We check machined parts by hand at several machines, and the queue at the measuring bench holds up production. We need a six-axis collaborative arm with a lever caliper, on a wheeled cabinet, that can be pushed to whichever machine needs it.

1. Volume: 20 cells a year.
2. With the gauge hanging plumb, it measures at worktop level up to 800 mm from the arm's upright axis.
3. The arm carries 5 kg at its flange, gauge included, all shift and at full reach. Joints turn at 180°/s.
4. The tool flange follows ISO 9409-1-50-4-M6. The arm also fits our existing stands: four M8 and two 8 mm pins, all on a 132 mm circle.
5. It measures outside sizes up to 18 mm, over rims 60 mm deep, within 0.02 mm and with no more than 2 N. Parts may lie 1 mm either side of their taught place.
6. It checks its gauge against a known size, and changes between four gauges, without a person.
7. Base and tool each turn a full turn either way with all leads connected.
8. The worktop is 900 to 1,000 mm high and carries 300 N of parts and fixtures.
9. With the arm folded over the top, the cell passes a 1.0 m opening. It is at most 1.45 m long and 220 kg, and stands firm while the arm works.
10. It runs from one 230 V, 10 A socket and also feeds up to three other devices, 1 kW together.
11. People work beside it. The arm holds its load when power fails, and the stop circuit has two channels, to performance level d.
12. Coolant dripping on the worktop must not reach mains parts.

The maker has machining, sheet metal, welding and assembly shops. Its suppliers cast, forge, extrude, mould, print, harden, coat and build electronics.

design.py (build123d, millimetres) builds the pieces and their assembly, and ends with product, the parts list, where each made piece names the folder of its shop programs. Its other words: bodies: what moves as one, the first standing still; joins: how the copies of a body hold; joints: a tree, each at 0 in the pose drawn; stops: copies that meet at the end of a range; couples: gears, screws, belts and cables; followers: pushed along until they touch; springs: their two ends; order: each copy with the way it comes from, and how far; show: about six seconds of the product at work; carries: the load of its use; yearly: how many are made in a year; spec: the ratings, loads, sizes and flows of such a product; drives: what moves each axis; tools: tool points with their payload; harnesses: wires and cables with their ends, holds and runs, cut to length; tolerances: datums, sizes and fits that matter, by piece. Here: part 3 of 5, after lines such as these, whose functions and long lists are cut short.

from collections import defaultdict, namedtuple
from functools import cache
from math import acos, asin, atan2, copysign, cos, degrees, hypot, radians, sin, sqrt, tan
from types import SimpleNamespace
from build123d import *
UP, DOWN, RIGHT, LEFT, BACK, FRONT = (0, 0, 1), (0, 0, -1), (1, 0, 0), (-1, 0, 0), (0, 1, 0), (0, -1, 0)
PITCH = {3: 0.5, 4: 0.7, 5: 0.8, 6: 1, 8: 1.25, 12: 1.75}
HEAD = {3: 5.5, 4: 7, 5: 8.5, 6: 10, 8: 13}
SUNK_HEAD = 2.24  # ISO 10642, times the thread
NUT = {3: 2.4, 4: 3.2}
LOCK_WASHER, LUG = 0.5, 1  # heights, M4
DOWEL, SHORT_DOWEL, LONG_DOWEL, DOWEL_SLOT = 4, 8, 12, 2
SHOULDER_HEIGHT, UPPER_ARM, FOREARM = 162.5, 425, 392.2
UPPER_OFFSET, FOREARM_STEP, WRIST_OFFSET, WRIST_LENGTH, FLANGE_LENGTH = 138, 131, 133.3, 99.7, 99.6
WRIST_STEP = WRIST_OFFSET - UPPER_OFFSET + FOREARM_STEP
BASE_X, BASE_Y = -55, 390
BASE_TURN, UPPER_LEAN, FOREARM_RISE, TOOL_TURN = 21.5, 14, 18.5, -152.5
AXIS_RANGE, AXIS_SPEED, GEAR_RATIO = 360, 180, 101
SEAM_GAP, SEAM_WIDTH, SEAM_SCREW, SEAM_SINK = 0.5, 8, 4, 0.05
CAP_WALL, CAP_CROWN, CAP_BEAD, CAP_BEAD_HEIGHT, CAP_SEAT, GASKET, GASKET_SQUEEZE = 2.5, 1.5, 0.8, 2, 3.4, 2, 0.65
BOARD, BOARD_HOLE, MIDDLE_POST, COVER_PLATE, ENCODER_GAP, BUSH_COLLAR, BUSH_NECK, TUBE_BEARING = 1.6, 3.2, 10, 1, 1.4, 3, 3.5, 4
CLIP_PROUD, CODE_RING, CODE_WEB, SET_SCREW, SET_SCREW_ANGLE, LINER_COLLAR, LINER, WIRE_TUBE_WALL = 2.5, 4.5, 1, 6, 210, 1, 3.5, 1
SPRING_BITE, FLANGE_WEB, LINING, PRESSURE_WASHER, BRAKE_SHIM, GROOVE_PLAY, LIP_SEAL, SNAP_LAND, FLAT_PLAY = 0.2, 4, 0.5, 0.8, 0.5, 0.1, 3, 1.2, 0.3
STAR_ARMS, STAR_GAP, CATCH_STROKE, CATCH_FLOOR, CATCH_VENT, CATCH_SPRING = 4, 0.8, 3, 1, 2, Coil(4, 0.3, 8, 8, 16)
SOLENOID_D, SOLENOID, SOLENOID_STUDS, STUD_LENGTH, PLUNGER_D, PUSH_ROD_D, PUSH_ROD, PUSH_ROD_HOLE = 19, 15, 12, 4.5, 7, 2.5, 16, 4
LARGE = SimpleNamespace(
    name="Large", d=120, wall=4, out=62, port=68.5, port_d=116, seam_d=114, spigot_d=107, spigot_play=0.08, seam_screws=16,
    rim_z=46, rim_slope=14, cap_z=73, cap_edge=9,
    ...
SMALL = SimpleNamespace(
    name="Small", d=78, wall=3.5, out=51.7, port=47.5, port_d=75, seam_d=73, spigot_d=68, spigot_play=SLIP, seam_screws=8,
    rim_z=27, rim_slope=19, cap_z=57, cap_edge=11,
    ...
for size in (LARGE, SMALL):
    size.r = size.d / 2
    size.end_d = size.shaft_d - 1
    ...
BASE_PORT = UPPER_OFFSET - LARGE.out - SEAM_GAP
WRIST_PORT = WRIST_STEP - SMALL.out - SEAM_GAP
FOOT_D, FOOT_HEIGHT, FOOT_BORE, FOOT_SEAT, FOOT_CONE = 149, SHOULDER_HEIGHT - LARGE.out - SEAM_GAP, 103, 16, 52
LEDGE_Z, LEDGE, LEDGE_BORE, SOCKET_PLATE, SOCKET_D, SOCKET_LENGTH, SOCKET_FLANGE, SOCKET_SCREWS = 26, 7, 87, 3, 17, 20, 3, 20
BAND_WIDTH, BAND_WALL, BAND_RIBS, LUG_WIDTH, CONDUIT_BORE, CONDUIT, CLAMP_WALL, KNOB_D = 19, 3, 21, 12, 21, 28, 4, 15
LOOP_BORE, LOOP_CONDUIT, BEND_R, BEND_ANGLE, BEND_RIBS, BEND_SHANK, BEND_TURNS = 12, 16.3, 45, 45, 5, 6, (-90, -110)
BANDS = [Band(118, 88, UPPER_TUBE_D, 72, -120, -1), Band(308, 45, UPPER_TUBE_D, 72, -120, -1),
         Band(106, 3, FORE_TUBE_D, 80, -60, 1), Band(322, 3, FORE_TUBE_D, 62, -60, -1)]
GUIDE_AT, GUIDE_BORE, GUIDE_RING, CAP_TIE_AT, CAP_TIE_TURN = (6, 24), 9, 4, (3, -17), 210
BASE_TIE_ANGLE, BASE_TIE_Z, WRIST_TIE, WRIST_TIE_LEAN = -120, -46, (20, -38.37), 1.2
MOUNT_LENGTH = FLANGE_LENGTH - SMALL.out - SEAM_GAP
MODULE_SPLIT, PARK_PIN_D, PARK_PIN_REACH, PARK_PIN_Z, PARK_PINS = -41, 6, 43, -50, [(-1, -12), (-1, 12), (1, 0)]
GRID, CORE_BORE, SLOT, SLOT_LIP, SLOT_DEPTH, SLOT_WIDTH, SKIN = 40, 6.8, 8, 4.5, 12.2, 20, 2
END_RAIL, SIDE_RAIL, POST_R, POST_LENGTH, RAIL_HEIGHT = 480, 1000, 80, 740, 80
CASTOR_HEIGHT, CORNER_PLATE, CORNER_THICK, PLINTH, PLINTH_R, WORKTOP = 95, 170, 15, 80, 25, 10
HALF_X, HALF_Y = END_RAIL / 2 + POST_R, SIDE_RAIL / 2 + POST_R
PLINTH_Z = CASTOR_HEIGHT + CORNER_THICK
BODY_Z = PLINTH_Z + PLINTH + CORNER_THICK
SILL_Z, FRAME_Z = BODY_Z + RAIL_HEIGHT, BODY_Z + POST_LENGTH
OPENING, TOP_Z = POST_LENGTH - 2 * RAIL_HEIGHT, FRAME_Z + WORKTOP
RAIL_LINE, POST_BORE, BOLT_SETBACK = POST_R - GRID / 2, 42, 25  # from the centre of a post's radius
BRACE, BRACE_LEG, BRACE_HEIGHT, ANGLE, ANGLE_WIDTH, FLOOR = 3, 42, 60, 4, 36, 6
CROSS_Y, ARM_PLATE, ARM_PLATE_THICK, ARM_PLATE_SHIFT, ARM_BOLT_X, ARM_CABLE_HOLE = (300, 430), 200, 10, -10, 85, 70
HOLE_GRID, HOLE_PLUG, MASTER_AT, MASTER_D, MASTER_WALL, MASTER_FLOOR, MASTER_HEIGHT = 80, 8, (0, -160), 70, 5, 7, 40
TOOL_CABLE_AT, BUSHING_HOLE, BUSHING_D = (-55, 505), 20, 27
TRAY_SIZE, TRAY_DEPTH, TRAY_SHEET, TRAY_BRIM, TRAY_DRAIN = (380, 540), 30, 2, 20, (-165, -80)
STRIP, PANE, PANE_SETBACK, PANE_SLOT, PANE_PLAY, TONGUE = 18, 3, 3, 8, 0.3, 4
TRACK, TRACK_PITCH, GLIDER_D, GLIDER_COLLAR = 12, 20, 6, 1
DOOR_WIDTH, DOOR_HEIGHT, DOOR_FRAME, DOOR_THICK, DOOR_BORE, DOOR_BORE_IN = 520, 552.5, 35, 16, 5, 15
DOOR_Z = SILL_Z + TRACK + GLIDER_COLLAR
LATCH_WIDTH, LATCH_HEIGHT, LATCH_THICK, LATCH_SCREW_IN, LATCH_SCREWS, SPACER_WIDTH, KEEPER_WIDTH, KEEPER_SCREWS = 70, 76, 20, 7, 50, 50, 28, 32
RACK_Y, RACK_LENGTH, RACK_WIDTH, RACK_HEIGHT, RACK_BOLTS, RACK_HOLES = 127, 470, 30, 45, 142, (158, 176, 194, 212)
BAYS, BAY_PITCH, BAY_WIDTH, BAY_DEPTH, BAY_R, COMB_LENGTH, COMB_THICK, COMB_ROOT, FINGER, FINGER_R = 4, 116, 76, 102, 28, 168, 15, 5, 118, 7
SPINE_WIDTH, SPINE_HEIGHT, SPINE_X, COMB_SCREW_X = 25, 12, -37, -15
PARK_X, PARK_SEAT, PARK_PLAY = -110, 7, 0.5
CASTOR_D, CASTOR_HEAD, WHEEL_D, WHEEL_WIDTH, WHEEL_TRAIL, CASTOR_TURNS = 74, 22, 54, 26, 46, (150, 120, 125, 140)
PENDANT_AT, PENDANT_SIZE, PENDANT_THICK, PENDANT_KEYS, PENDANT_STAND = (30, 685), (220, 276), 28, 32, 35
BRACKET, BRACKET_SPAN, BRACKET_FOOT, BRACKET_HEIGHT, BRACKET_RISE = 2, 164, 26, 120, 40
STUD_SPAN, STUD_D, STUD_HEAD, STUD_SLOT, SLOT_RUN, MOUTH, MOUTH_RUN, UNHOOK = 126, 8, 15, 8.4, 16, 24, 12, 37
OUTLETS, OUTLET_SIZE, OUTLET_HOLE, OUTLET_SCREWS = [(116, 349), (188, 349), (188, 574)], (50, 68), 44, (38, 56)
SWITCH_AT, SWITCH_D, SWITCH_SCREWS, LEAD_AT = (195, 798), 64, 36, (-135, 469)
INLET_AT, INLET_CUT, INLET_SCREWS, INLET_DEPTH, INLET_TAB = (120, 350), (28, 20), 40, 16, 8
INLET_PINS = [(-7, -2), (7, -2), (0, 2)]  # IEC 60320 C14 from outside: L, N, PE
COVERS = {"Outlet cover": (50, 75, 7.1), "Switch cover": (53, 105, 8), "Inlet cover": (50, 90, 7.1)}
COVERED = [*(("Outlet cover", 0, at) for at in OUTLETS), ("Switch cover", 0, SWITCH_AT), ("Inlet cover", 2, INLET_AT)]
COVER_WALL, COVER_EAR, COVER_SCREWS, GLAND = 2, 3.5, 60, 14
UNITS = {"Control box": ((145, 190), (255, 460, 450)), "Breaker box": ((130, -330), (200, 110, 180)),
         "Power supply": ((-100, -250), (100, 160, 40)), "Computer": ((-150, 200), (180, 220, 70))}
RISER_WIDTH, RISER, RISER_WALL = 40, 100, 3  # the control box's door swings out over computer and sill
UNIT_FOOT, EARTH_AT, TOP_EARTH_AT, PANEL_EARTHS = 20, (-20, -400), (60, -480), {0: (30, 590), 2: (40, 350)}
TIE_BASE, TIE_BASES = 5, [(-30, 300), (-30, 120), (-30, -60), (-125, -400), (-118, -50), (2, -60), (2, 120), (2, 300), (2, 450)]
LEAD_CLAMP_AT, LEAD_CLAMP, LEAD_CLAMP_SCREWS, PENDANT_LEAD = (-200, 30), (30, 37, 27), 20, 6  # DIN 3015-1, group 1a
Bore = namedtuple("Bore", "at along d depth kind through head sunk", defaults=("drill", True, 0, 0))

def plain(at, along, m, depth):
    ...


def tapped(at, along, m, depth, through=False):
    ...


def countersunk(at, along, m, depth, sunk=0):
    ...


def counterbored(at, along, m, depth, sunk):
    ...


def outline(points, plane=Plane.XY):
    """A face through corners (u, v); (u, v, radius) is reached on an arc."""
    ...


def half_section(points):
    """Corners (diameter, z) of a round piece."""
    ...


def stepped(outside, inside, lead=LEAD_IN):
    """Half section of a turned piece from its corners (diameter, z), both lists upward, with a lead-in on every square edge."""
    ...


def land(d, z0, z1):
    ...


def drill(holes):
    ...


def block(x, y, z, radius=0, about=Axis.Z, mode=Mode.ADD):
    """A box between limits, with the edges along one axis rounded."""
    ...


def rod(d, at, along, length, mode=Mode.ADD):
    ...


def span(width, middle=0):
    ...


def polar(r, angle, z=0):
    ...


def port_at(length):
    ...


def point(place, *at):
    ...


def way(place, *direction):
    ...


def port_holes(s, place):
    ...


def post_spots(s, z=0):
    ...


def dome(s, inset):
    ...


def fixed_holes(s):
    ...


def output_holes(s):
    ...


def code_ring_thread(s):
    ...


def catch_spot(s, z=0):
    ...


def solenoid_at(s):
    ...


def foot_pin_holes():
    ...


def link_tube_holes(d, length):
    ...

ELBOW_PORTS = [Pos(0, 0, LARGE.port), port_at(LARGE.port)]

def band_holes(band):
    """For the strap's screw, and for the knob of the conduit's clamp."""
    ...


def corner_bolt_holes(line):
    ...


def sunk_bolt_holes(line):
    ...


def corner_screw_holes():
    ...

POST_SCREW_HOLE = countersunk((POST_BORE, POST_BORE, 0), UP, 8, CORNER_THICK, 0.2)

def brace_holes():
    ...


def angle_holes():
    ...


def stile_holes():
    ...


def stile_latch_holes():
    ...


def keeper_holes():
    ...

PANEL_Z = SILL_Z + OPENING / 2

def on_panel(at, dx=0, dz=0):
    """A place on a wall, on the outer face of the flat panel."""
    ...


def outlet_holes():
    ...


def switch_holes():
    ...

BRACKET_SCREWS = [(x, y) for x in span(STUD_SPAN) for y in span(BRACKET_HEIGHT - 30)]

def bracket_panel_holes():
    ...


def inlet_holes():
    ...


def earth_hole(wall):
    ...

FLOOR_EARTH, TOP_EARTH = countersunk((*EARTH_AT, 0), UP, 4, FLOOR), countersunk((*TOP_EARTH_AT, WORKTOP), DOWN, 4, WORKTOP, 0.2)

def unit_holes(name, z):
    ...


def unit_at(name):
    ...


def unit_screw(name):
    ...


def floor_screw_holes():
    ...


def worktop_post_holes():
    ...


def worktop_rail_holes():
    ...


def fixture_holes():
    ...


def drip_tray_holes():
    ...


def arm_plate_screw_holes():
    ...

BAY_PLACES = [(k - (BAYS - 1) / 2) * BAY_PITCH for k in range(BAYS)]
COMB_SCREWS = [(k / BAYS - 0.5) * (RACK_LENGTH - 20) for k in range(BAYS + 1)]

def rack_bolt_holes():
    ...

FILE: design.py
def rack_holes():
    return (rack_bolt_holes() + [Bore((-RACK_WIDTH, side * y, 3), RIGHT, 9, 7, through=False) for y in RACK_HOLES for side in (-1, 1)]
            + [tapped((COMB_SCREW_X, y, RACK_HEIGHT / 2), DOWN, 6, 17) for y in COMB_SCREWS])


def make_rack_beam():
    with BuildPart() as beam:
        block((-RACK_WIDTH, 0), span(RACK_LENGTH), span(RACK_HEIGHT))
        drill(rack_holes())
    return beam.part


def comb_holes():
    return [plain((COMB_SCREW_X, y, COMB_ROOT), DOWN, 6, COMB_ROOT) for y in COMB_SCREWS]


def spine_threads():
    return [tapped((SPINE_X, y, COMB_ROOT), UP, 4, SPINE_HEIGHT, True) for y in COMB_SCREWS]


def spine_screw_holes():
    return [countersunk((*hole.at[:2], 0), UP, 4, COMB_ROOT, 0.2) for hole in spine_threads()]


def park_seats():
    """For each of a gauge's three pins: the middle of its bay and the end of its notch. Two lie on one side, so that it parks one way round only"""
    return [((PARK_X + x, y), (PARK_X + x, y - side * (PARK_PIN_REACH + PARK_PLAY / 2))) for y in BAY_PLACES for side, x in PARK_PINS]


def make_rack_comb():
    """Five fingers; a parked gauge hangs in the bay between two of them."""
    with BuildPart() as comb:
        with BuildSketch() as blank:
            Rectangle(COMB_LENGTH, RACK_LENGTH, align=(Align.MAX, Align.CENTER))
            Rectangle(2, RACK_LENGTH, mode=Mode.SUBTRACT)  # clear of the worktop's edge
            with Locations([(-COMB_LENGTH, y) for y in BAY_PLACES]):
                RectangleRounded(2 * BAY_DEPTH, BAY_WIDTH, BAY_R, mode=Mode.SUBTRACT)
            fillet(blank.vertices().group_by(Axis.X)[0], FINGER_R)
            fillet(blank.vertices().group_by(Axis.X)[-1], 1)
        extrude(amount=COMB_THICK)
        block((FINGER - COMB_LENGTH, 0), span(RACK_LENGTH), (COMB_ROOT, COMB_THICK), mode=Mode.SUBTRACT)
        with BuildSketch(Plane.XY.offset(COMB_THICK)):
            for (x, y), last in park_seats():
                SlotCenterPoint((x, (y + last[1]) / 2), last, PARK_PIN_D + PARK_PLAY)
        extrude(amount=-PARK_SEAT, mode=Mode.SUBTRACT)
        drill(comb_holes() + spine_screw_holes())
    return comb.part


def make_comb_spine():
    """Stiffens the comb's thin root."""
    with BuildPart() as spine:
        block(span(SPINE_WIDTH, SPINE_X), span(RACK_LENGTH), (COMB_ROOT, COMB_ROOT + SPINE_HEIGHT))
        drill(spine_threads())
    return spine.part


# ---------------------------------------------------------------- Levelling castor. It stands on z = 0, its wheel toward +x.
def make_castor_head():
    low = CASTOR_HEIGHT - CASTOR_HEAD
    with BuildPart() as head:
        revolve(stepped(land(20, low - 5, low) + land(CASTOR_D, low, CASTOR_HEIGHT) + land(12, CASTOR_HEIGHT, CASTOR_HEIGHT + 14),
                        land(0, low - 5, CASTOR_HEIGHT + 14), 1), Axis.Z)
    return head.part


def make_castor_frame():
    top, hood = CASTOR_HEIGHT - CASTOR_HEAD - 0.05, WHEEL_TRAIL + 22
    with BuildPart() as frame:
        revolve(half_section([(0, 10), (CASTOR_D + 2, 10), (CASTOR_D + 8, 13), (CASTOR_D + 6, 40), (CASTOR_D, top), (0, top)]), Axis.Z)
        extrude(outline([(0, 12), (hood - 10, 12), (hood, 22, -10), (hood - 3, 52), (hood - 23, top - 1, -22), (0, top - 1)], Plane.XZ), 23, both=True)
        block((-CASTOR_D, 16), span(2 * CASTOR_D), (40, top - 7), 4, Axis.Y, Mode.SUBTRACT)  # window for the thumb wheel
        rod(60, (-11, 0, 40), UP, top - 47, Mode.SUBTRACT)
        rod(WHEEL_D + 3, (WHEEL_TRAIL, -WHEEL_WIDTH / 2 - 0.3, WHEEL_D / 2), BACK, WHEEL_WIDTH + 0.6, Mode.SUBTRACT)
        rod(10, (WHEEL_TRAIL, -23, WHEEL_D / 2), BACK, 46)
        for side in (-1, 1):
            rod(17, (WHEEL_TRAIL, 23 * side, WHEEL_D / 2), (0, side, 0), 4)  # the axle's screw heads
            with BuildSketch(Plane((WHEEL_TRAIL, 27 * side, WHEEL_D / 2), z_dir=(0, side, 0))):
                RegularPolygon(3, 6, major_radius=False)
            extrude(amount=-3, mode=Mode.SUBTRACT)
        rod(20.1, (0, 0, top), DOWN, 5.5, Mode.SUBTRACT)
        rod(14, (-11, 0, 0), UP, 45, Mode.SUBTRACT)
    return frame.part


def make_castor_wheel():
    with BuildPart() as wheel:
        rod(WHEEL_D, (WHEEL_TRAIL, -WHEEL_WIDTH / 2, WHEEL_D / 2), BACK, WHEEL_WIDTH)
        fillet(wheel.edges().filter_by(GeomType.CIRCLE), 3)
        rod(10.1, (WHEEL_TRAIL, -WHEEL_WIDTH / 2, WHEEL_D / 2), BACK, WHEEL_WIDTH, Mode.SUBTRACT)
    return wheel.part


def make_castor_thumb_wheel():
    with BuildPart() as wheel:
        with BuildSketch(Plane((-11, 0, 40))):
            Circle(28)
            with PolarLocations(30, 12):
                Circle(5, mode=Mode.SUBTRACT)
        extrude(amount=22)
    return wheel.part


def make_castor_pad():
    with BuildPart() as pad:
        rod(50, (-11, 0, 0), UP, 9)
        rod(14, (-11, 0, 0), UP, 40)
    return pad.part


# ---------------------------------------------------------------- On the walls. Origin on the panel's face, z outward, y up.
STUDS = [(x, BRACKET_HEIGHT / 2 - SLOT_RUN - MOUTH_RUN) for x in span(STUD_SPAN)] + [(0, 12 - BRACKET_HEIGHT / 2)]


def bracket_cuts():
    """A slot with a V mouth for each of the pendant's studs, and holes for the driver."""
    with BuildSketch() as cuts:
        side = [(STUD_SLOT / 2, 0), (STUD_SLOT / 2, SLOT_RUN), (MOUTH / 2, SLOT_RUN + MOUTH_RUN), (MOUTH / 2, UNHOOK + STUD_HEAD)]
        slot = outline([(*side[0], -STUD_SLOT / 2), *side[1:], *((-x, y) for x, y in side[::-1]), (0, -STUD_SLOT / 2, -STUD_SLOT / 2)])
        with Locations(STUDS):
            add(slot)
        with Locations([at for at in BRACKET_SCREWS if at[1] < 0]):
            Circle(HEAD[4] / 2 + 1)
    return cuts.sketch


def make_pendant_bracket():
    """A lipped channel."""
    with BuildPart() as bracket:
        with BuildSketch(Plane.XZ):
            with Locations((0, PENDANT_STAND / 2)):
                RectangleRounded(BRACKET_SPAN, PENDANT_STAND, 2 * BRACKET)
                RectangleRounded(BRACKET_SPAN - 2 * BRACKET, PENDANT_STAND - 2 * BRACKET, BRACKET, mode=Mode.SUBTRACT)
            Rectangle(BRACKET_SPAN - 2 * BRACKET_FOOT, PENDANT_STAND, mode=Mode.SUBTRACT)
        extrude(amount=BRACKET_HEIGHT / 2, both=True)
        extrude(Pos(0, 0, PENDANT_STAND) * bracket_cuts(), BRACKET, dir=DOWN, mode=Mode.SUBTRACT)
        drill(plain((x, y, BRACKET), DOWN, 4, BRACKET) for x, y in BRACKET_SCREWS)
    return bracket.part


PENDANT_FACE = PENDANT_STAND + PENDANT_THICK
PENDANT_GLAND, PENDANT_GLAND_WAY, PENDANT_GLAND_LENGTH = (-62, 6 - PENDANT_SIZE[1] / 2, PENDANT_STAND + 10), polar(1, 212), 44


def make_pendant():
    width, height = PENDANT_SIZE
    with BuildPart() as case:
        block(span(width), span(height), (PENDANT_STAND, PENDANT_FACE - 1), 12)
        fillet(case.faces().sort_by(Axis.Z)[0].edges(), 6)
        block((-width / 2 - 2, 26 - width / 2), (66, 128), (8, PENDANT_STAND + 8), 10, Axis.X)  # grip with the enabling switch
        block((4 - width / 2, 26 - width / 2), (-100, 80), (22, PENDANT_STAND + 8), 6, Axis.X)
        rod(15, PENDANT_GLAND, PENDANT_GLAND_WAY, PENDANT_GLAND_LENGTH)
        neck = -BRACKET - 0.3
        knob = half_section([(0, neck - 5), *land(STUD_HEAD, neck - 5, neck - 3.5), *land(STUD_D, neck, 0), (0, 0)])
        with Locations([(x, BRACKET_RISE + y - (STUD_SLOT - STUD_D) / 2, PENDANT_STAND) for x, y in STUDS]):
            add(Solid.revolve(knob.face(), 360, Axis.Z))  # the cones draw it against the bracket
    return case.part


def make_pendant_screen():
    width, height = PENDANT_SIZE
    with BuildPart() as screen:
        block((3 - width / 2, width / 2 - PENDANT_KEYS - 4), span(height - 6), (PENDANT_FACE - 1, PENDANT_FACE))
        fillet(screen.edges().filter_by(Axis.Z).group_by(Axis.X)[0], 9)
    return screen.part


def make_pendant_keys():
    width, height = PENDANT_SIZE
    middle = width / 2 - PENDANT_KEYS / 2 - 2
    with BuildPart() as keys:
        block(span(PENDANT_KEYS - 1, middle), span(height - 6), (PENDANT_FACE - 1, PENDANT_FACE))
        fillet(keys.edges().filter_by(Axis.Z).group_by(Axis.X)[-1], 9)
        for k in range(4):
            block(span(10, middle - 4), span(4, 126 - 8 * k), (PENDANT_FACE, PENDANT_FACE + 0.4), 1)  # status lamps
        for k in range(8):
            block(span(18, middle), span(14, 84 - 20 * k), (PENDANT_FACE, PENDANT_FACE + 0.8), 3)
        (left, right), low = span(24, middle), 10 - height / 2
        with BuildSketch(Plane.XY.offset(PENDANT_FACE)) as field:
            add(outline([(left, low), (right, low), (right, low + 58), (left, low + 40)]))
            fillet(field.vertices(), 3)
        extrude(amount=0.8)
    return keys.part


def make_pendant_button(x, d):
    with BuildPart() as button:
        rod(d / 2, (x, PENDANT_SIZE[1] / 2, PENDANT_STAND + 15), BACK, 4)
        rod(d, (x, PENDANT_SIZE[1] / 2 + 3, PENDANT_STAND + 15), BACK, d / 3)
        fillet(button.faces().sort_by(Axis.Y)[-1].edges(), d / 6)
    return button.part


def make_outlet():
    width, height = OUTLET_SIZE
    with BuildPart() as outlet:
        rod(width - 2, (0, -1, 4), UP, 14)
        fillet(outlet.faces().sort_by(Axis.Z)[-1].edges(), 5)
        block(span(width), span(height), (0, 4), 5)
        block(span(28), (14, height / 2), (3, 17), 5, Axis.X)  # the lid's hinge
        block(span(14), (-height / 2, 20), (12, 20), 3, Axis.X)  # its rib and finger tab
        for y in (-15, -5, 5):
            block(span(14), span(1, y), (19.4, 20), mode=Mode.SUBTRACT)  # grip grooves
        rod(OUTLET_HOLE - 1, (0, 0, 0), DOWN, 30)
        drill(plain((x, y, 4), DOWN, 3, 4) for x in span(OUTLET_SCREWS[0]) for y in span(OUTLET_SCREWS[1]))
    return outlet.part


def switch_threads():
    return [tapped((x, 0, -PANE), DOWN, 3, 7) for x in span(SWITCH_SCREWS)]


def make_main_switch():
    with BuildPart() as switch:
        block(span(48), span(48), (-PANE - 55, -PANE), 4)
        block(span(6), span(6), (-PANE, 9))
        drill(switch_threads())
    return switch.part


def make_switch_knob():
    with BuildPart() as knob:
        revolve(half_section([(0, 3), *land(SWITCH_D, 3, 15), (SWITCH_D - 10, 20, -5), (SWITCH_D - 16, 15), (0, 15)]), Axis.Z)
        block(span(12), span(SWITCH_D - 8), (8, 28), 5, Axis.X)
        block(span(5.85), span(5.85), (0, 9), mode=Mode.SUBTRACT)
    return knob.part


def make_inlet():
    with BuildPart() as inlet:
        block(span(50), span(23), (0, 4), 6)
        block(span(INLET_CUT[0] - 0.6), span(INLET_CUT[1] - 0.6), (-INLET_DEPTH, 0), 2)
        block(span(24), span(16), (-13, 4), 3, mode=Mode.SUBTRACT)
        for x, y in INLET_PINS:
            block(span(2, x), span(4, y), (-13, 0 if x else 3))  # the earth pin leads
            block(span(0.8, x), span(4.8, y), (-INLET_DEPTH - INLET_TAB, -INLET_DEPTH))
        drill(plain((x, 0, 4), DOWN, 3, 4) for x in span(INLET_SCREWS))
    return inlet.part


def cover_holes():
    return [plain((0, y, -PANE - COVER_EAR), UP, 3, COVER_EAR) for y in span(COVER_SCREWS)]

def make_cover(name):
    """Comes off with a tool only; its gland grips the cable."""
    width, depth, cable_d = COVERS[name]
    back, inside = -PANE - depth, span(width - 2 * COVER_WALL)
    with BuildPart() as cover:
        block(span(width), span(width), (back, -PANE), 4)
        block(span(12), span(COVER_SCREWS + 10), (-PANE - COVER_EAR, -PANE), 3)
        block(inside, inside, (back + COVER_WALL, -PANE), 2, mode=Mode.SUBTRACT)
        with BuildSketch(Plane.XY.offset(back)):
            RegularPolygon(9.5, 6, major_radius=False)
        extrude(amount=-GLAND)
        rod(cable_d, (0, 0, back - GLAND), UP, GLAND + COVER_WALL, Mode.SUBTRACT)
        drill(cover_holes())
    return cover.part


def make_bushing(wall, bore):
    with BuildPart() as bushing:
        revolve(stepped(land(BUSHING_HOLE + 3, -wall - 3, -wall) + land(BUSHING_HOLE, -wall, 0) + land(BUSHING_D, 0, 5), land(bore, -wall - 3, 5), 1), Axis.Z)
    return bushing.part


def make_unit(name):
    (x, y), (width, depth, height) = UNITS[name]
    with BuildPart() as unit:
        block(span(width, x), span(depth, y), (0, height), 4)
        block(span(width - 10, x), span(depth + 2 * UNIT_FOOT, y), (0, 2), 4)
        if name == "Control box":
            block((x - width / 2 - 4, x), span(depth - 16, y), (8, height - 8), 6, Axis.X)  # door
            rod(24, (x - width / 2, y - depth / 2 + 45, height / 2), LEFT, 8)  # lock
            for z in span(height - 140, height / 2 - 25):
                rod(8, (x - width / 2 - 3, y + depth / 2 - 8, z), UP, 50)  # hinge
            door, plate = x - width / 2 - 4, 0.62 * height
            block((door - 2, door), span(210, y), span(120, plate), 4, Axis.X)  # pendant holder, with two hooks, two ledges and four screws
            for v in span(150, y):
                block((door - 18, door), span(16, v), span(20, plate + 50), 3, Axis.Y)
                block((door - 24, door), span(50, v), span(2, plate - 58))
                for z in span(60, plate - 5):
                    rod(7, (door, v, z), LEFT, 4)
            block(span(22, x), span(160, y), (height - 12, height + 40), 12, Axis.X)  # handle
            block(span(24, x), span(116, y), (height, height + 26), 8, Axis.X, Mode.SUBTRACT)
        if name == "Breaker box":
            for k in (-2, -1, 1, 2):
                block(span(16, x + 18 * k), (y, y + depth / 2 + 6), span(45, height * 0.6))
        if name == "Computer":
            for k in range(11):
                block(span(8, x + 15 * (k - 5)), span(depth, y), (height - 10, height), mode=Mode.SUBTRACT)  # cooling ribs
        drill(plain(at, DOWN, unit_screw(name), 2) for at in unit_holes(name, 2))
    return unit.part


# ---------------------------------------------------------------- Standard parts
def make_cap_screw(m, length):
    with BuildPart() as screw:
        revolve(stepped(land(m, -length, 0) + land(HEAD[m], 0, m), land(0, -length, m), m / 12), Axis.Z)
        with BuildSketch(Plane.XY.offset(m)):
            RegularPolygon(0.4 * m, 6, major_radius=False)
        extrude(amount=-0.55 * m, mode=Mode.SUBTRACT)
    return screw.part


def make_sunk_screw(m, length):
    with BuildPart() as screw:
        revolve(half_section([(0, -length), *land(m, -length, (1 - SUNK_HEAD) * m / 2), (SUNK_HEAD * m, 0), (0, 0)]), Axis.Z)
        with BuildSketch():
            RegularPolygon(0.32 * m, 6, major_radius=False)
        extrude(amount=-0.45 * m, mode=Mode.SUBTRACT)
    return screw.part


def make_tapping_screw(length):
    with BuildPart() as screw:
        revolve(half_section([(0, -length), (0.6, -length), *land(2.9, 2.3 - length, 0), *land(5.5, 0, 1.4), (3.6, 2.4), (0, 2.4)]), Axis.Z)
        block(span(3), span(0.7), (1.1, 3), mode=Mode.SUBTRACT)
        block(span(0.7), span(3), (1.1, 3), mode=Mode.SUBTRACT)
    return screw.part


def make_set_screw(m, length):
    with BuildPart() as screw:
        revolve(stepped(land(m, -length, 0), land(0, -length, 0), 0.7 * PITCH[m]), Axis.Z)
        with BuildSketch():
            RegularPolygon(m / 4, 6, major_radius=False)
        extrude(amount=-0.4 * length, mode=Mode.SUBTRACT)
    return screw.part


def make_nut(m):
    with BuildPart() as nut:
        with BuildSketch():
            RegularPolygon(HEAD[m] / 2, 6, major_radius=False)
            Circle(m / 2, mode=Mode.SUBTRACT)
        extrude(amount=NUT[m])
    return nut.part


def make_dowel(d, length):
    with BuildPart() as pin:
        revolve(stepped(land(d, 0, length), land(0, 0, length), 0.3), Axis.Z)
    return pin.part


def make_standoff(length, stud):
    with BuildPart() as post:
        with BuildSketch():
            RegularPolygon(2.75, 6, major_radius=False)
        extrude(amount=length)
        rod(3, (0, 0, 0), DOWN, stud)
        rod(3, (0, 0, length), DOWN, 6, Mode.SUBTRACT)
    return post.part


def make_slot_nut():
    side = [(3.9, 1.2), (3.9, 0), (6.75, 0), (6.75, -4), (4.6, -6.4)]
    with BuildPart() as nut:
        extrude(outline(side + [(-y, z) for y, z in side[::-1]], Plane.YZ), 11, both=True)
        rod(8, (0, 0, 2), DOWN, 10, Mode.SUBTRACT)
    return nut.part


def make_edge_clip():
    """Grips a board's edge at x = 0; a cable tie goes through its eye."""
    with BuildPart() as clip:
        block((-2, CLIP_PROUD), span(4), (-1.2, BOARD + 1.2), 0.6, Axis.Y)
        block((-2, 0), span(4), span(BOARD - 0.06, BOARD / 2), mode=Mode.SUBTRACT)
        block((0.7, 1.7), span(4), span(2.7, BOARD / 2), mode=Mode.SUBTRACT)
    return clip.part


def make_tie_base():
    with BuildPart() as base:
        block(span(28), span(28), (0, 2), 3)
        block(span(10), span(10), (0, TIE_BASE), 1)
        block(span(10), span(5.5), (2, 3.6), mode=Mode.SUBTRACT)
    return base.part


def lead_clamp_holes():
    return [counterbored((0, y, LEAD_CLAMP[2]), DOWN, 6, LEAD_CLAMP[2], 13) for y in span(LEAD_CLAMP_SCREWS)]


def make_lead_clamp():
    """Two screws draw its ribbed halves onto the pendant's lead. They are drawn shut, as one piece"""
    length, width, height = LEAD_CLAMP
    with BuildPart() as clamp:
        block(span(length), span(width), (0, height), 4)
        rod(PENDANT_LEAD, (-length / 2, 0, height / 2), RIGHT, length, Mode.SUBTRACT)
        drill(lead_clamp_holes())
    return clamp.part


SADDLE_Z = SMALL.cap_z + 1.5
GUIDE_Z = SADDLE_Z + 1 + GUIDE_BORE / 2


def saddle_holes():
    return [plain(at, DOWN, 3, SADDLE_Z - SMALL.post_z - CAP_SEAT) for at in post_spots(SMALL, SADDLE_Z)[:2]]


def make_cap_tie_base():
    """A saddle under two of the cap's screws, with a bridge for a cable tie and a smooth eye in which the tool's leads slide"""
    with BuildPart() as base:
        with BuildSketch(Plane.XY.offset(SADDLE_Z)):
            for hole in saddle_holes():
                for x, y in (GUIDE_AT, CAP_TIE_AT):
                    SlotCenterPoint(((x + hole.at[0]) / 2, (y + hole.at[1]) / 2), (x, y), 7)
        extrude(amount=-2.5)
        with Locations(Pos(CAP_TIE_AT) * Rot(0, 0, CAP_TIE_TURN)):
            block(span(10), span(10), (SMALL.cap_z - 1, SADDLE_Z + 2.5), 2)
            block(span(3), span(10), (SADDLE_Z + 0.2, SADDLE_Z + 1.5), mode=Mode.SUBTRACT)
        with Locations(Pos(*GUIDE_AT, GUIDE_Z) * Rot(0, 90, 0)):
            Torus((GUIDE_BORE + GUIDE_RING) / 2, GUIDE_RING / 2)
        revolve(dome(SMALL, -0.1), Axis.Z, mode=Mode.SUBTRACT)
        for hole in saddle_holes():
            rod(6, hole.at, DOWN, hole.depth)
        drill(saddle_holes())
    return base.part


def make_curved_tie_base():
    """Stuck to the base joint's barrel, whose axis lies along y"""
    with BuildPart() as base:
        rod(LARGE.d + 4, (0, -10, -LARGE.r), BACK, 20)
        block(span(28), span(20), span(10), 3, mode=Mode.INTERSECT)
        block(span(10), span(10), (0, TIE_BASE + 0.5), 1)
        block(span(5.5), span(10), (2.2, 3.8), mode=Mode.SUBTRACT)
        rod(LARGE.d, (0, -10, -LARGE.r), BACK, 20, Mode.SUBTRACT)
    return base.part


def make_tool_socket():
    with BuildPart() as socket:
        revolve(stepped(land(8.08, -7, 0) + land(11, 0, 8), land(0, -7, 1) + land(8, 1, 8)), Axis.Z)
    return socket.part


def make_round_plug():
    with BuildPart() as plug:
        revolve(half_section([(0, -6), *land(8, -6, 0), *land(12, 0, 7), *land(13, 8, 18), (7, 26), (0, 26)]), Axis.Z)
    return plug.part


# ---------------------------------------------------------------- Where each copy goes, and in what order
PLACES, BODIES, JOINS, ORDER, JOINTS, COUPLES, DRIVES, STOPS = defaultdict(list), defaultdict(list, cabinet=[]), [], [], [], [], [], []
SPRINGS, FOLLOWERS = [], []


def copy(piece, place, body="cabinet"):
    PLACES[piece].append(place)
    BODIES[body].append(f"{piece}-{len(PLACES[piece])}")
    return BODIES[body][-1]


def step(steps, names, toward=UP, travel=150):
    steps.append({"put": names, "from": toward, "travel": travel})
    return names


def put(steps, piece, place, body="cabinet", toward=None, travel=150):
    """One copy, which comes in along its own z unless told otherwise."""
    return step(steps, [copy(piece, place, body)], toward or way(place, *UP), travel)[0]


def put_group(steps, name, own_steps, toward=UP, travel=150):
    ORDER.append({"group": name, "steps": own_steps})
    step(steps, ["@" + name], toward, travel)


def mouth(place, hole, depth=0):
    """On a hole's axis, looking out of it."""
    return place * Plane(hole.at, z_dir=-Vector(hole.along)).location * Pos(0, 0, -depth)


def screw(steps, piece, place, holes, body="cabinet", clear=5):
    for along in dict.fromkeys(hole.along for hole in holes):
        alike = [hole for hole in holes if hole.along == along]
        travel = float(piece.rpartition("x")[2]) + alike[0].sunk + clear
        step(steps, [copy(piece, mouth(place, hole, hole.sunk), body) for hole in alike], way(place, *-Vector(along)), travel)


def dowel(steps, place, hole, holder, body, length=SHORT_DOWEL, deep=SHORT_DOWEL / 2):
    """Pressed so deep into a hole of the holder."""
    JOINS.append([put(steps, f"Dowel {DOWEL}x{length}", mouth(place, hole, deep), body, travel=deep + 30), holder, "press"])


def hinge(name, on, moves, place, **more):
    JOINTS.append({"name": name, "type": "hinge", "on": on, "moves": moves, "at": point(place, 0, 0, 0), "axis": way(place, *UP), **more})


def slide(name, on, moves, place, direction, limits, **more):
    JOINTS.append({"name": name, "type": "slide", "on": on, "moves": moves, "at": point(place, 0, 0, 0), "axis": way(place, *direction), "range": limits, **more})


def seat_spring(name, spring, place, foot, head):
    """foot, head: the bodies that its two ends bear on."""
    SPRINGS.append({"copy": name, "from": [head, point(place, 0, 0, spring.fitted)], "to": [foot, point(place, 0, 0, 0)]})


# The walls, on the rails' middle line: pendant end, back, far end, doors. Each has the corner at its right.
RAILS = [END_RAIL, SIDE_RAIL, END_RAIL, SIDE_RAIL]
WALLS = [Rot(0, 0, 90 * k) * Pos(0, -RAILS[k - 1] / 2 - RAIL_LINE) for k in range(4)]
CORNERS = [wall * Pos(rail / 2, RAIL_LINE) * Rot(0, 0, -90) for wall, rail in zip(WALLS, RAILS)]
PANELS = [wall * Pos(0, PANE_SETBACK + PANE - GRID / 2, PANEL_Z) * Rot(90, 0, 0) for wall in WALLS]
LYING, HANGING, TURNED = Rot(0, -90, 0), Rot(0, 90, 0), Rot(0, 180, 0)
LOW_RAIL_Z, TOP_RAIL_Z = BODY_Z + RAIL_HEIGHT / 2, FRAME_Z - RAIL_HEIGHT / 2
FLOOR_AT, WORKTOP_AT, ARM_PLATE_AT = Pos(0, 0, BODY_Z), Pos(0, 0, FRAME_Z), Pos(BASE_X, BASE_Y, TOP_Z)
RACK_AT = Pos(-HALF_X, RACK_Y, TOP_RAIL_Z + GRID / 2)
ANGLES = [[Pos(x, y - GRID / 2, TOP_RAIL_Z + GRID / 2) * turn for x, turn in zip(span(END_RAIL + 2 * GRID), (Rot(180, 0, 0), Rot(0, 0, 180)))] for y in CROSS_Y]


def on_wall(k, at):
    return PANELS[k] * Pos(on_panel(at))


@cache
def slot_nut_places():
    fixings = [(WORKTOP_AT, worktop_rail_holes()), (ARM_PLATE_AT * Pos(0, 0, -WORKTOP), arm_plate_screw_holes()), (RACK_AT, rack_bolt_holes())]
    fixings += [(angle, angle_holes()) for pair in ANGLES for angle in pair]
    for corner in CORNERS:
        fixings += [(corner * Pos(0, 0, CASTOR_HEIGHT), corner_bolt_holes(RAIL_LINE + GRID)), (corner * Pos(0, 0, BODY_Z - CORNER_THICK), corner_bolt_holes(RAIL_LINE))]
        fixings += [(corner * Pos(0, 0, z), brace_holes()) for z in (LOW_RAIL_Z, TOP_RAIL_Z)]
    return [mouth(place, hole, hole.depth + SLOT_LIP) for place, holes in fixings for hole in holes]


def loaded_profile(piece, place, length, track=None):
    """A profile with its slot nuts, and its door track if it has one, slid in from one end."""
    steps = []
    name = put(steps, piece, place)
    inside = [nut for nut in slot_nut_places() if all(abs(v) < most for v, most in zip((place.inverse() * nut).position, (GRID, GRID, length / 2)))]
    step(steps, [copy("Slot nut", Plane(nut.position, way(place, *UP), way(nut, *UP)).location) for nut in inside], way(place, *UP), length + 30)
    if track:
        put(steps, "Door track", track, travel=length + 30)
    return name.lower().replace("-", " "), steps


def fit_castor(steps, k, place):
    """Pad and thumb wheel are drawn screwed down, as one body with the frame"""
    frame, wheel = f"castor {k}", f"wheel {k}"
    step(steps, [copy("Castor head", place), copy("Castor wheel", place, wheel),
                 *(copy(piece, place, frame) for piece in ("Castor frame", "Castor thumb wheel", "Castor pad"))], DOWN, 40)
    hinge(f"swivel {k}", "cabinet", frame, place * Pos(0, 0, CASTOR_HEIGHT - CASTOR_HEAD))
    hinge(wheel, frame, wheel, place * Pos(WHEEL_TRAIL, 0, WHEEL_D / 2) * Rot(90, 0, 0))


def fit_plinth():
    steps = []
    for corner in CORNERS:
        put(steps, "Castor plate", corner * Pos(0, 0, CASTOR_HEIGHT))
        put(steps, "Plinth corner", corner * Pos(0, 0, PLINTH_Z))
        screw(steps, "Sunk screw M8x30", corner * Pos(0, 0, CASTOR_HEIGHT), corner_screw_holes())
    for wall, rail, kind in zip(WALLS, RAILS, ("End", "Side") * 2):
        put_group(steps, *loaded_profile(f"{kind} plinth beam", wall * Pos(0, -GRID / 2, PLINTH_Z + PLINTH / 2) * LYING, rail + 2 * GRID))
    for k, corner in enumerate(CORNERS):
        screw(steps, "Screw M8x16", corner * Pos(0, 0, CASTOR_HEIGHT), sunk_bolt_holes(RAIL_LINE + GRID))
        upside_down = Rot(0, 0, 90) * Rot(180, 0, 0) if k == 2 else Pos()
        name, post = loaded_profile("Door post" if k > 1 else "Post", corner * Pos(0, 0, PANEL_Z) * upside_down, POST_LENGTH)
        put(post, "Corner cover", corner * Pos(0, 0, BODY_Z - CORNER_THICK), toward=DOWN)
        screw(post, "Sunk screw M8x35", corner * Pos(0, 0, BODY_Z - CORNER_THICK), [POST_SCREW_HOLE])
        put_group(steps, name, post)
    for wall, rail, kind in zip(WALLS, RAILS, ("end", "side") * 2):
        track = wall * Pos(0, 0, SILL_Z) * LYING if wall is WALLS[3] else None
        put_group(steps, *loaded_profile(f"Lower {kind} rail", wall * Pos(0, 0, LOW_RAIL_Z) * LYING, rail, track), travel=POST_LENGTH + 20)
    for k, corner in enumerate(CORNERS):
        screw(steps, "Screw M8x110", corner * Pos(0, 0, CASTOR_HEIGHT), sunk_bolt_holes(RAIL_LINE))
        fit_castor(steps, k + 1, Pos(point(corner, POST_R, POST_R, 0)) * Rot(0, 0, CASTOR_TURNS[k]))
    put_group(ORDER, "plinth", steps)


def fit_braces(z):
    for corner in CORNERS:
        put(ORDER, "Corner brace", corner * Pos(0, 0, z), toward=way(corner, *polar(-1, 45)), travel=60)
        screw(ORDER, "Screw M8x14", corner * Pos(0, 0, z), brace_holes()[::-1])


EARTH_LUGS = []


def fit_earth_stud(steps, place, hole, length):
    """A sunk screw from outside, nutted on a toothed washer that bites through the coating; a second nut holds the lug."""
    inside = mouth(place, hole, hole.depth) * TURNED
    put(steps, f"Earth stud M4x{length}", mouth(place, hole, hole.sunk))
    put(steps, "Lock washer M4", inside)
    EARTH_LUGS.append((put(steps, "Earth stud nut", inside * Pos(0, 0, LOCK_WASHER)), inside * Pos(0, 0, LOCK_WASHER + NUT[4])))
    put(steps, "Earth stud nut", inside * Pos(0, 0, LOCK_WASHER + NUT[4] + LUG))


def fit_floor():
    steps = []
    floor = put(steps, "Floor", FLOOR_AT)
    fit_earth_stud(steps, FLOOR_AT, FLOOR_EARTH, 16)
    put_group(ORDER, "floor", steps, travel=POST_LENGTH + 20)
    for at in TIE_BASES:
        JOINS.append([put(ORDER, "Tie base", FLOOR_AT * Pos(*at, FLOOR)), floor, "glue"])
    put(ORDER, "Lead clamp", FLOOR_AT * Pos(*LEAD_CLAMP_AT, FLOOR))
    screw(ORDER, "Screw M6x20", PLACES["Lead clamp"][0], lead_clamp_holes())
    fit_braces(LOW_RAIL_Z)
    screw(ORDER, "Screw M6x20", FLOOR_AT, floor_screw_holes())
    (x, y), (_, depth, _) = UNITS["Control box"]
    step(ORDER, [copy("Riser", FLOOR_AT * Plane.YZ.shift_origin((0, v, FLOOR + RISER / 2)).offset(x).location) for v in span(depth + UNIT_FOOT, y)])
    for name in UNITS:
        put(ORDER, name, unit_at(name), travel=POST_LENGTH + 20)
        screw(ORDER, "Screw M8x110" if name == "Control box" else "Screw M5x8", unit_at(name), [plain(at, DOWN, unit_screw(name), 2) for at in unit_holes(name, 2)])


def fit_pendant_wall(steps):
    panel = put(steps, "Pendant panel", PANELS[0])
    for at in OUTLETS:
        put(steps, "Outlet", on_wall(0, at))
    screw(steps, "Screw M3x8", PANELS[0] * Pos(0, 0, 4), outlet_holes())
    switch = put(steps, "Main switch", on_wall(0, SWITCH_AT), toward=BACK)
    screw(steps, "Sunk screw M3x8", PANELS[0], switch_holes())
    JOINS.append([put(steps, "Switch knob", on_wall(0, SWITCH_AT)), switch, "press"])  # drawn switched on, without its quarter turn
    JOINS.append([put(steps, "Panel bushing", on_wall(0, LEAD_AT)), panel, "snap"])
    put(steps, "Pendant bracket", on_wall(0, PENDANT_AT) * Pos(0, BRACKET_RISE))
    screw(steps, "Screw M4x10", PANELS[0] * Pos(0, 0, BRACKET), bracket_panel_holes())
    step(steps, [copy("Nut M4", mouth(PANELS[0], hole, PANE) * TURNED) for hole in bracket_panel_holes()], BACK)


def fit_inlet_wall(steps):
    put(steps, "Inlet panel", PANELS[2])
    put(steps, "Mains inlet", on_wall(2, INLET_AT))
    screw(steps, "Screw M3x8", PANELS[2] * Pos(0, 0, 4), inlet_holes())


def fit_door(name, edge, reach):
    """edge: the middle of the latch stile's outer edge, with x toward the other stile. reach: how far the latch stands off the door."""
    steps, middle = [], edge * Pos(DOOR_WIDTH / 2, 0)
    put(steps, "Door pane", middle * Pos(0, PANE / 2) * Rot(90, 0, 0), name)
    for z, turn in zip(span(DOOR_HEIGHT), (LYING, HANGING)):
        put(steps, "Door rail", middle * Pos(0, 0, z) * turn, name, way(middle * turn, *LEFT))
    for piece, place in (("Latch stile", edge), ("Door stile", edge * Pos(DOOR_WIDTH, 0) * TURNED)):
        stile = put(steps, piece, place, name, way(place, *LEFT))
        screw(steps, "Screw M6x40", place, stile_holes(), name)
        for turn in (Pos(), Rot(180, 0, 0)):
            JOINS.append([put(steps, "Glider", place * turn * Pos(DOOR_BORE_IN, 0, DOOR_HEIGHT / 2), name, travel=20), stile, "press"])
    if reach:
        put(steps, "Latch spacer", edge * Pos(0, -DOOR_THICK / 2), name, LEFT)
    put(steps, "Latch", edge * Pos(0, -DOOR_THICK / 2 - reach), name, LEFT)
    screw(steps, f"Screw M4x{20 + reach}", edge, stile_latch_holes(), name)
    put_group(ORDER, name, steps, travel=POST_LENGTH)
    travel = SIDE_RAIL - DOOR_WIDTH - SPACER_WIDTH
    slide(name, "cabinet", name, edge, RIGHT, [0, travel])
    STOPS.append({"joint": name, "at": travel, "between": ["Door stile-2", "Latch spacer-1"]})


def fit_walls():
    for k, kind in enumerate(("End", "Side", "End")):
        wall, rail = WALLS[k], RAILS[k]
        for x, turn in zip(span(rail), (Pos(), TURNED)):
            put(ORDER, "Upright strip", wall * Pos(x, 0, PANEL_Z) * turn, toward=UP, travel=POST_LENGTH)
        put(ORDER, f"{kind} strip", wall * Pos(0, 0, SILL_Z) * LYING, toward=UP, travel=POST_LENGTH)
        if kind == "Side":
            put(ORDER, "Back panel", PANELS[k], toward=UP, travel=POST_LENGTH)
        else:
            steps = []
            (fit_inlet_wall if k else fit_pendant_wall)(steps)
            fit_earth_stud(steps, PANELS[k], *earth_hole(k), 12)
            put_group(ORDER, "inlet wall" if k else "pendant wall", steps, travel=POST_LENGTH)
        put(ORDER, f"{kind} strip", wall * Pos(0, 0, SILL_Z + OPENING) * HANGING, toward=UP)
    for name, k, at in COVERED:
        put(ORDER, name, on_wall(k, at), toward=way(PANELS[k], *DOWN), travel=60)
        screw(ORDER, "Screw M3x6", on_wall(k, at), cover_holes(), clear=COVERS[name][1] + 2 * GLAND)
    middle = DOOR_Z + DOOR_HEIGHT / 2
    fit_door("left door", WALLS[3] * Pos(-SIDE_RAIL / 2, TRACK_PITCH / 2, middle), TRACK_PITCH)
    fit_door("right door", WALLS[3] * Pos(SIDE_RAIL / 2, -TRACK_PITCH / 2, middle) * TURNED, 0)
    for k, (name, post) in enumerate(zip(("left door", "right door"), PLACES["Door post"]), 1):
        put(ORDER, "Keeper", post, toward=way(post, *BACK), travel=60)
        screw(ORDER, "Screw M5x20", post, keeper_holes())
        STOPS.append({"joint": name, "at": 0, "between": [f"Latch stile-{k}", f"Door post-{k}"]})


def fit_top():
    for wall, rail, kind in zip(WALLS, RAILS, ("end", "side") * 2):
        track = wall * Pos(0, 0, SILL_Z + OPENING) * HANGING if wall is WALLS[3] else None
        put_group(ORDER, *loaded_profile(f"Top {kind} rail", wall * Pos(0, 0, TOP_RAIL_Z) * LYING, rail, track))
    fit_braces(TOP_RAIL_Z)
    for y, pair in zip(CROSS_Y[::-1], ANGLES[::-1]):
        put_group(ORDER, *loaded_profile("Cross member", Pos(0, y, TOP_RAIL_Z) * LYING, END_RAIL + 2 * GRID))
        for angle in pair:
            put(ORDER, "Angle bracket", angle, toward=UP)
            screw(ORDER, "Screw M8x14", angle, angle_holes()[::-1])
    steps = []
    top = put(steps, "Worktop", WORKTOP_AT)
    fit_earth_stud(steps, WORKTOP_AT, TOP_EARTH, 20)
    tray = put(steps, "Drip tray", WORKTOP_AT, toward=DOWN)
    screw(steps, "Screw M3x8", WORKTOP_AT, drip_tray_holes())
    JOINS.append([put(steps, "Tray plug", WORKTOP_AT * Pos(*TRAY_DRAIN, -TRAY_DEPTH) * TURNED), tray, "snap"])
    put_group(ORDER, "worktop", steps)
    screw(ORDER, "Sunk screw M8x30", WORKTOP_AT, worktop_post_holes())
    screw(ORDER, "Sunk screw M8x20", WORKTOP_AT, worktop_rail_holes())
    JOINS.append([put(ORDER, "Worktop bushing", Pos(*TOOL_CABLE_AT, TOP_Z)), top, "snap"])
    # Every fixture hole that is not in use is shut by a screw plug, set with thread sealant just under the surface
    step(ORDER, [copy("Worktop plug", mouth(WORKTOP_AT, hole, 0.2)) for hole in fixture_holes() if hole.at[:2] != MASTER_AT], UP, 2 * HOLE_PLUG)
    put(ORDER, "Setting master", Pos(*MASTER_AT, TOP_Z))
    put(ORDER, "Screw M8x16", Pos(*MASTER_AT, TOP_Z + MASTER_FLOOR))
    put(ORDER, "Rack beam", RACK_AT, toward=LEFT)
    screw(ORDER, "Screw M8x30", RACK_AT, rack_bolt_holes())
    steps, comb_at = [], RACK_AT * Pos(0, 0, RACK_HEIGHT / 2)
    put(steps, "Rack comb", comb_at)
    put(steps, "Comb spine", comb_at)
    screw(steps, "Sunk screw M4x16", comb_at, spine_screw_holes())
    put_group(ORDER, "comb", steps)
    screw(ORDER, "Screw M6x20", comb_at, comb_holes())
    plate = put(ORDER, "Arm plate", ARM_PLATE_AT)
    screw(ORDER, "Sunk screw M8x30", ARM_PLATE_AT, arm_plate_screw_holes())
    for hole in foot_pin_holes():
        JOINS.append([put(ORDER, "Foot pin", ARM_PLATE_AT * Pos(hole.at)), plate, "press"])


# The arm's chain
FOOT_AT = ARM_PLATE_AT * Pos(0, 0, ARM_PLATE_THICK)
SOCKET_AT = FOOT_AT * Pos(0, 0, LEDGE_Z - SOCKET_PLATE)
NEXT_WRIST = Rot(0, -90, 0) * Rot(180, 0, 0)
BASE = FOOT_AT * Pos(0, 0, SHOULDER_HEIGHT) * Rot(0, 0, 180 + BASE_TURN)
SHOULDER = BASE * port_at(UPPER_OFFSET) * Rot(0, 0, 180 - UPPER_LEAN)
ELBOW = SHOULDER * Pos(UPPER_ARM, 0, 0) * Rot(0, 0, 180)
FORE = ELBOW * Pos(0, 0, -FOREARM_STEP) * Rot(0, 0, 90 + UPPER_LEAN + FOREARM_RISE)
WRIST_1 = FORE * Pos(FOREARM, 0, 0) * TURNED
WRIST_2 = WRIST_1 * Pos(0, 0, -WRIST_STEP) * Rot(0, 0, FOREARM_RISE) * NEXT_WRIST
WRIST_3 = WRIST_2 * Pos(0, 0, -WRIST_LENGTH) * Rot(0, 0, -90) * NEXT_WRIST
TOOL = WRIST_3 * Pos(0, 0, -FLANGE_LENGTH) * Rot(0, 0, TOOL_TURN)
LINKS = ["cabinet", "shoulder link", "upper arm", "forearm", "wrist link 1", "wrist link 2", "tool"]
# carrier: the link that the housing belongs to; driven: the link at the output; socket: the port that takes the output flange
ArmJoint = namedtuple("ArmJoint", "name size housing port place carrier driven socket")
ARM = [ArmJoint("base", LARGE, "Base housing", BASE_PORT, BASE, LINKS[1], LINKS[0], FOOT_AT * Pos(0, 0, FOOT_HEIGHT)),
       ArmJoint("shoulder", LARGE, "Large housing", LARGE.port, SHOULDER, LINKS[2], LINKS[1], BASE * port_at(BASE_PORT)),
       ArmJoint("elbow", LARGE, "Large housing", LARGE.port, ELBOW, LINKS[2], LINKS[3], FORE * ELBOW_PORTS[0]),
       ArmJoint("wrist 1", SMALL, "Small housing", SMALL.port, WRIST_1, LINKS[3], LINKS[4], WRIST_2 * port_at(WRIST_PORT)),
       ArmJoint("wrist 2", SMALL, "Wrist housing", WRIST_PORT, WRIST_2, LINKS[4], LINKS[5], WRIST_3 * port_at(SMALL.port)),
       ArmJoint("wrist 3", SMALL, "Small housing", SMALL.port, WRIST_3, LINKS[5], LINKS[6], TOOL * Pos(0, 0, MOUNT_LENGTH))]
CLIPPED = ["base", "wrist 2", "wrist 3"]  # their ports take a neighbour's output, so twisting wires arrive there
TIE_POSTS = {}
WRIST_TIE_AT = WRIST_2 * Plane(WRIST_TIE, polar(1, WRIST_TIE_LEAN), polar(1, WRIST_TIE_LEAN - 90)).location
BASE_TIE_AT = BASE * Plane(polar(LARGE.r, BASE_TIE_ANGLE, BASE_TIE_Z), polar(1, BASE_TIE_ANGLE + 90), polar(1, BASE_TIE_ANGLE)).location
STRAPS = ["Upper band-1", "Upper band-2", "Elbow band-1", "Wrist band-1"]
BAND_PLACES = [link * port_at(band.along) * Rot(0, 0, 90 + band.turn) for link, band in zip((SHOULDER, SHOULDER, FORE, FORE), BANDS)]
BEND_PLACES = {k: BAND_PLACES[k] * Pos(BANDS[k].reach, 0) * Rot(0, 0, turn) * side * Pos(0, 0, BAND_WIDTH / 2)
               for k, turn, side in zip((1, 2), BEND_TURNS, (Pos(), Rot(180, 0, 0)))}

def build_joint(j):
    """The steps that build one joint on the bench. Every screw and standoff of the arm is set with threadlocker."""
    s, place, steps, shaft_steps, brake_steps, output_steps = j.size, j.place, [], [], [], []
    rotor, catch, release, clutch = (f"{j.name} {body}" for body in ("rotor", "catch", "release", "clutch"))
    from_cap, from_output, output = way(place, *UP), way(place, *DOWN), j.socket * Pos(0, 0, s.out + SEAM_GAP)

    def part(into, piece, body, z=0, toward=from_cap, at=place):
        return put(into, f"{s.name} {piece}", at * Pos(0, 0, z), body, toward)

    def bearing(into, kind, turning, z, toward):
        return step(into, [copy(f"{s.name} {kind} bearing {ring} ring", place * Pos(0, 0, z), body) for ring, body in (("inner", turning), ("outer", j.carrier))], toward)

    def posts(piece, z):
        return step(steps, [copy(piece, place * Pos(at), j.carrier) for at in post_spots(s, z)], from_cap, 80)

    housing = put(steps, j.housing, place, j.carrier)
    JOINS.append([part(steps, "stator", j.carrier), housing, "glue"])
    shaft = part(shaft_steps, "motor shaft", rotor)
    magnets = part(shaft_steps, "rotor", rotor, s.stack_z)
    JOINS.append([magnets, shaft, "glue"])
    outer_rings = []
    for z, toward in ((s.floor_z - s.bearing_w, from_output), (s.rear_z, from_cap)):
        inner, outer = bearing(shaft_steps, "ball", rotor, z, toward)
        JOINS.append([inner, shaft, "press"])
        outer_rings.append(outer)
    put_group(steps, f"{j.name} shaft", shaft_steps, from_cap)
    JOINS.append([outer_rings[0], housing, "glue"])  # a slip seat with retaining compound: no force crosses the balls
    part(steps, "preload washer", j.carrier, s.rear_z + s.bearing_w)
    part(steps, "bearing shield", j.carrier)
    posts(f"Pillar M3x{s.low_post}", s.shield_z)

    # Wave generator and brake hub are each pressed on with the shaft's other end on the anvil
    hat = part(steps, "flexspline", j.carrier, toward=from_output)
    step(steps, [copy(f"{s.name} roller bearing outer ring", place, j.carrier), copy(f"{s.name} roller bearing inner ring", output, j.driven)], from_output)
    screw(steps, f"Screw M{s.screw}x{s.fixed_length}", place, fixed_holes(s), j.carrier)
    spline = part(steps, "circular spline", j.driven, toward=from_output, at=output)
    wave = part(steps, "wave generator", rotor, toward=from_output)
    JOINS.append([wave, shaft, "press"])
    JOINS.append([part(steps, "snap ring", rotor, s.snap_z, from_output), shaft, "snap"])

    seat = place * Pos(catch_spot(s, s.catch_seat))
    seat_spring(put(steps, "Catch spring", seat, j.carrier), CATCH_SPRING, seat, j.carrier, catch)
    pin = part(steps, "catch pin", catch, at=place * Pos(catch_spot(s)))
    hub = part(brake_steps, "brake hub", rotor)
    part(brake_steps, "brake lining", rotor, s.star_z + s.star, from_output)
    star = part(brake_steps, "brake star", clutch, s.star_z, from_output)
    lining = part(brake_steps, "brake lining", rotor, s.star_z - LINING, from_output)
    part(brake_steps, "pressure washer", rotor, s.washer_z, from_output)
    part(brake_steps, "brake spring", rotor, toward=from_output, at=place * Pos(0, 0, s.washer_z) * TURNED)
    part(brake_steps, "brake shim", rotor, s.shim_z, from_output)
    JOINS.append([part(brake_steps, "brake circlip", rotor, s.clip_z, from_output), hub, "snap"])
    put_group(steps, f"{j.name} brake", brake_steps, from_cap)
    JOINS.append([hub, shaft, "press"])
    JOINS.append([part(steps, "motor encoder ring", rotor, s.code_z), shaft, "glue"])

    JOINS.append([part(steps, "lip seal", rotor, s.wave_z, from_output), wave, "press"])
    JOINS.append([part(steps, "wear ring", j.carrier, toward=from_output), housing, "press"])
    flange = part(output_steps, "output flange", j.driven, at=output)
    part(output_steps, "wire liner", j.driven, s.tube_z)
    tube = part(output_steps, "wire tube", j.driven, s.tube_z)
    JOINS.append([tube, flange, "press"])
    put_group(steps, f"{j.name} output", output_steps, from_output)
    screw(steps, f"Screw M{s.screw}x{s.output_length}", output, output_holes(s), j.driven)

    board_steps = []
    board = part(board_steps, "drive board", j.carrier, s.board_z)
    if j.name in CLIPPED:
        JOINS.append([put(board_steps, "Edge clip", place * Pos(s.flat, 0, s.board_z), j.carrier, way(place, *RIGHT)), board, "clamp"])
    put_group(steps, f"{j.name} board", board_steps, from_cap)
    code_ring = place * Pos(0, 0, s.board_z + BOARD + ENCODER_GAP)
    part(steps, "output encoder ring", j.driven, at=code_ring)
    put(steps, "Set screw M3x6", mouth(code_ring, code_ring_thread(s), (s.code_d - s.tube_d) / 2 - SET_SCREW), j.driven, travel=80)
    posts(f"Standoff M3x{MIDDLE_POST}", s.board_z + BOARD)
    plate_steps = []
    bush = part(plate_steps, "tube bush", j.carrier, s.plate_z)
    JOINS.append([bearing(plate_steps, "tube", j.driven, s.plate_z - BUSH_COLLAR, from_output)[1], bush, "press"])
    JOINS.append([part(plate_steps, "cover plate", j.carrier, s.plate_z), bush, "glue"])
    can = place * solenoid_at(s)
    solenoid, plunger = step(plate_steps, [copy("Brake solenoid", can, j.carrier), copy("Solenoid plunger", can, release)], from_cap)
    step(plate_steps, [copy("Nut M3", can * Pos(0, y, -COVER_PLATE) * TURNED, j.carrier) for y in span(SOLENOID_STUDS)], from_output)
    put_group(steps, f"{j.name} plate", plate_steps, from_cap)
    TIE_POSTS[j.name] = posts(f"Standoff M3x{s.top_post}", s.plate_z + COVER_PLATE)[1]

    # The axis points so that the output turns right-handed about the housing's z
    on, moves = sorted((j.carrier, j.driven), key=LINKS.index)
    hinge(j.name, on, moves, place * Pos(0, 0, s.race_z) * (Pos() if on == j.carrier else TURNED), range=[-AXIS_RANGE, AXIS_RANGE])
    hinge(rotor, j.carrier, rotor, place)
    hinge(clutch, rotor, clutch, place * Pos(0, 0, s.star_z), holds_by=[lining, star])  # slips when the catch stops the star
    slide(release, j.carrier, release, can, UP, [0, CATCH_STROKE])  # drawn with the coil on
    slide(catch, j.carrier, catch, place * Pos(catch_spot(s, s.boss_z)), UP, [0, CATCH_STROKE])
    FOLLOWERS.append({"joint": catch, "between": [pin, plunger], "toward": 1})
    COUPLES.append({"follows": rotor, "drive": j.name, "ratio": GEAR_RATIO, "between": [wave, spline if on == j.carrier else hat], "unit": True})
    DRIVES.append({"joint": j.name, "by": [magnets.replace("rotor", "stator"), magnets], "rated": s.rated, "peak": s.peak, "speed": AXIS_SPEED, "brake": True})
    DRIVES.append({"joint": release, "by": [solenoid, plunger], "rated": 2, "peak": 3, "speed": 150})
    return steps


def close_seam(steps, s, port, body):
    screw(steps, "Sunk screw M3x8", Pos(), port_holes(s, port), body)
    steps.append({"put": [copy(f"{s.name} seam ring", port * Pos(0, 0, -SEAM_WIDTH), body)], "in_place": "opened"})


def close_lug(steps, piece, place, hole, body):
    put(steps, piece, mouth(place, hole), body, travel=21)
    put(steps, "Nut M4", mouth(place, hole, hole.depth) * TURNED, body, travel=10)


def build_link(kind, start, length, tube_length, end, end_piece, body, bands):
    """A tube, bonded and pinned to a collar at each end. A spreader presses each pair of dowels out from the collar's bore while the bond is wet."""
    steps, tube_at = [], start * Pos(0, 0, length)
    tube = put(steps, f"{kind} tube", tube_at, body)
    straps = [put(steps, piece, BAND_PLACES[k], body, travel=300) for piece, k in bands]
    ends = ((f"{kind} collar", start), (end_piece, end))
    collars = [put(steps, piece, place, body, way(place, *DOWN)) for piece, place in ends]
    for n, hole in enumerate(link_tube_holes(BANDS[bands[0][1]].tube, tube_length)):
        pin = copy(f"Dowel {DOWEL}x{SHORT_DOWEL}", mouth(tube_at, hole, SHORT_DOWEL + 0.1), body)
        steps.append({"put": [pin], "path": [way(tube_at, *Vector(hole.along) * 20), way(ends[n // 2][1], 0, 0, -100)]})
        JOINS.append([pin, collars[n // 2], "press"])
    for strap, collar, (_, k) in zip(straps, collars, bands):
        JOINS.extend([[collar, tube, "glue"], [strap, tube, "clamp"]])
        close_lug(steps, "Screw M4x16", BAND_PLACES[k], band_holes(BANDS[k])[0], body)
    return steps
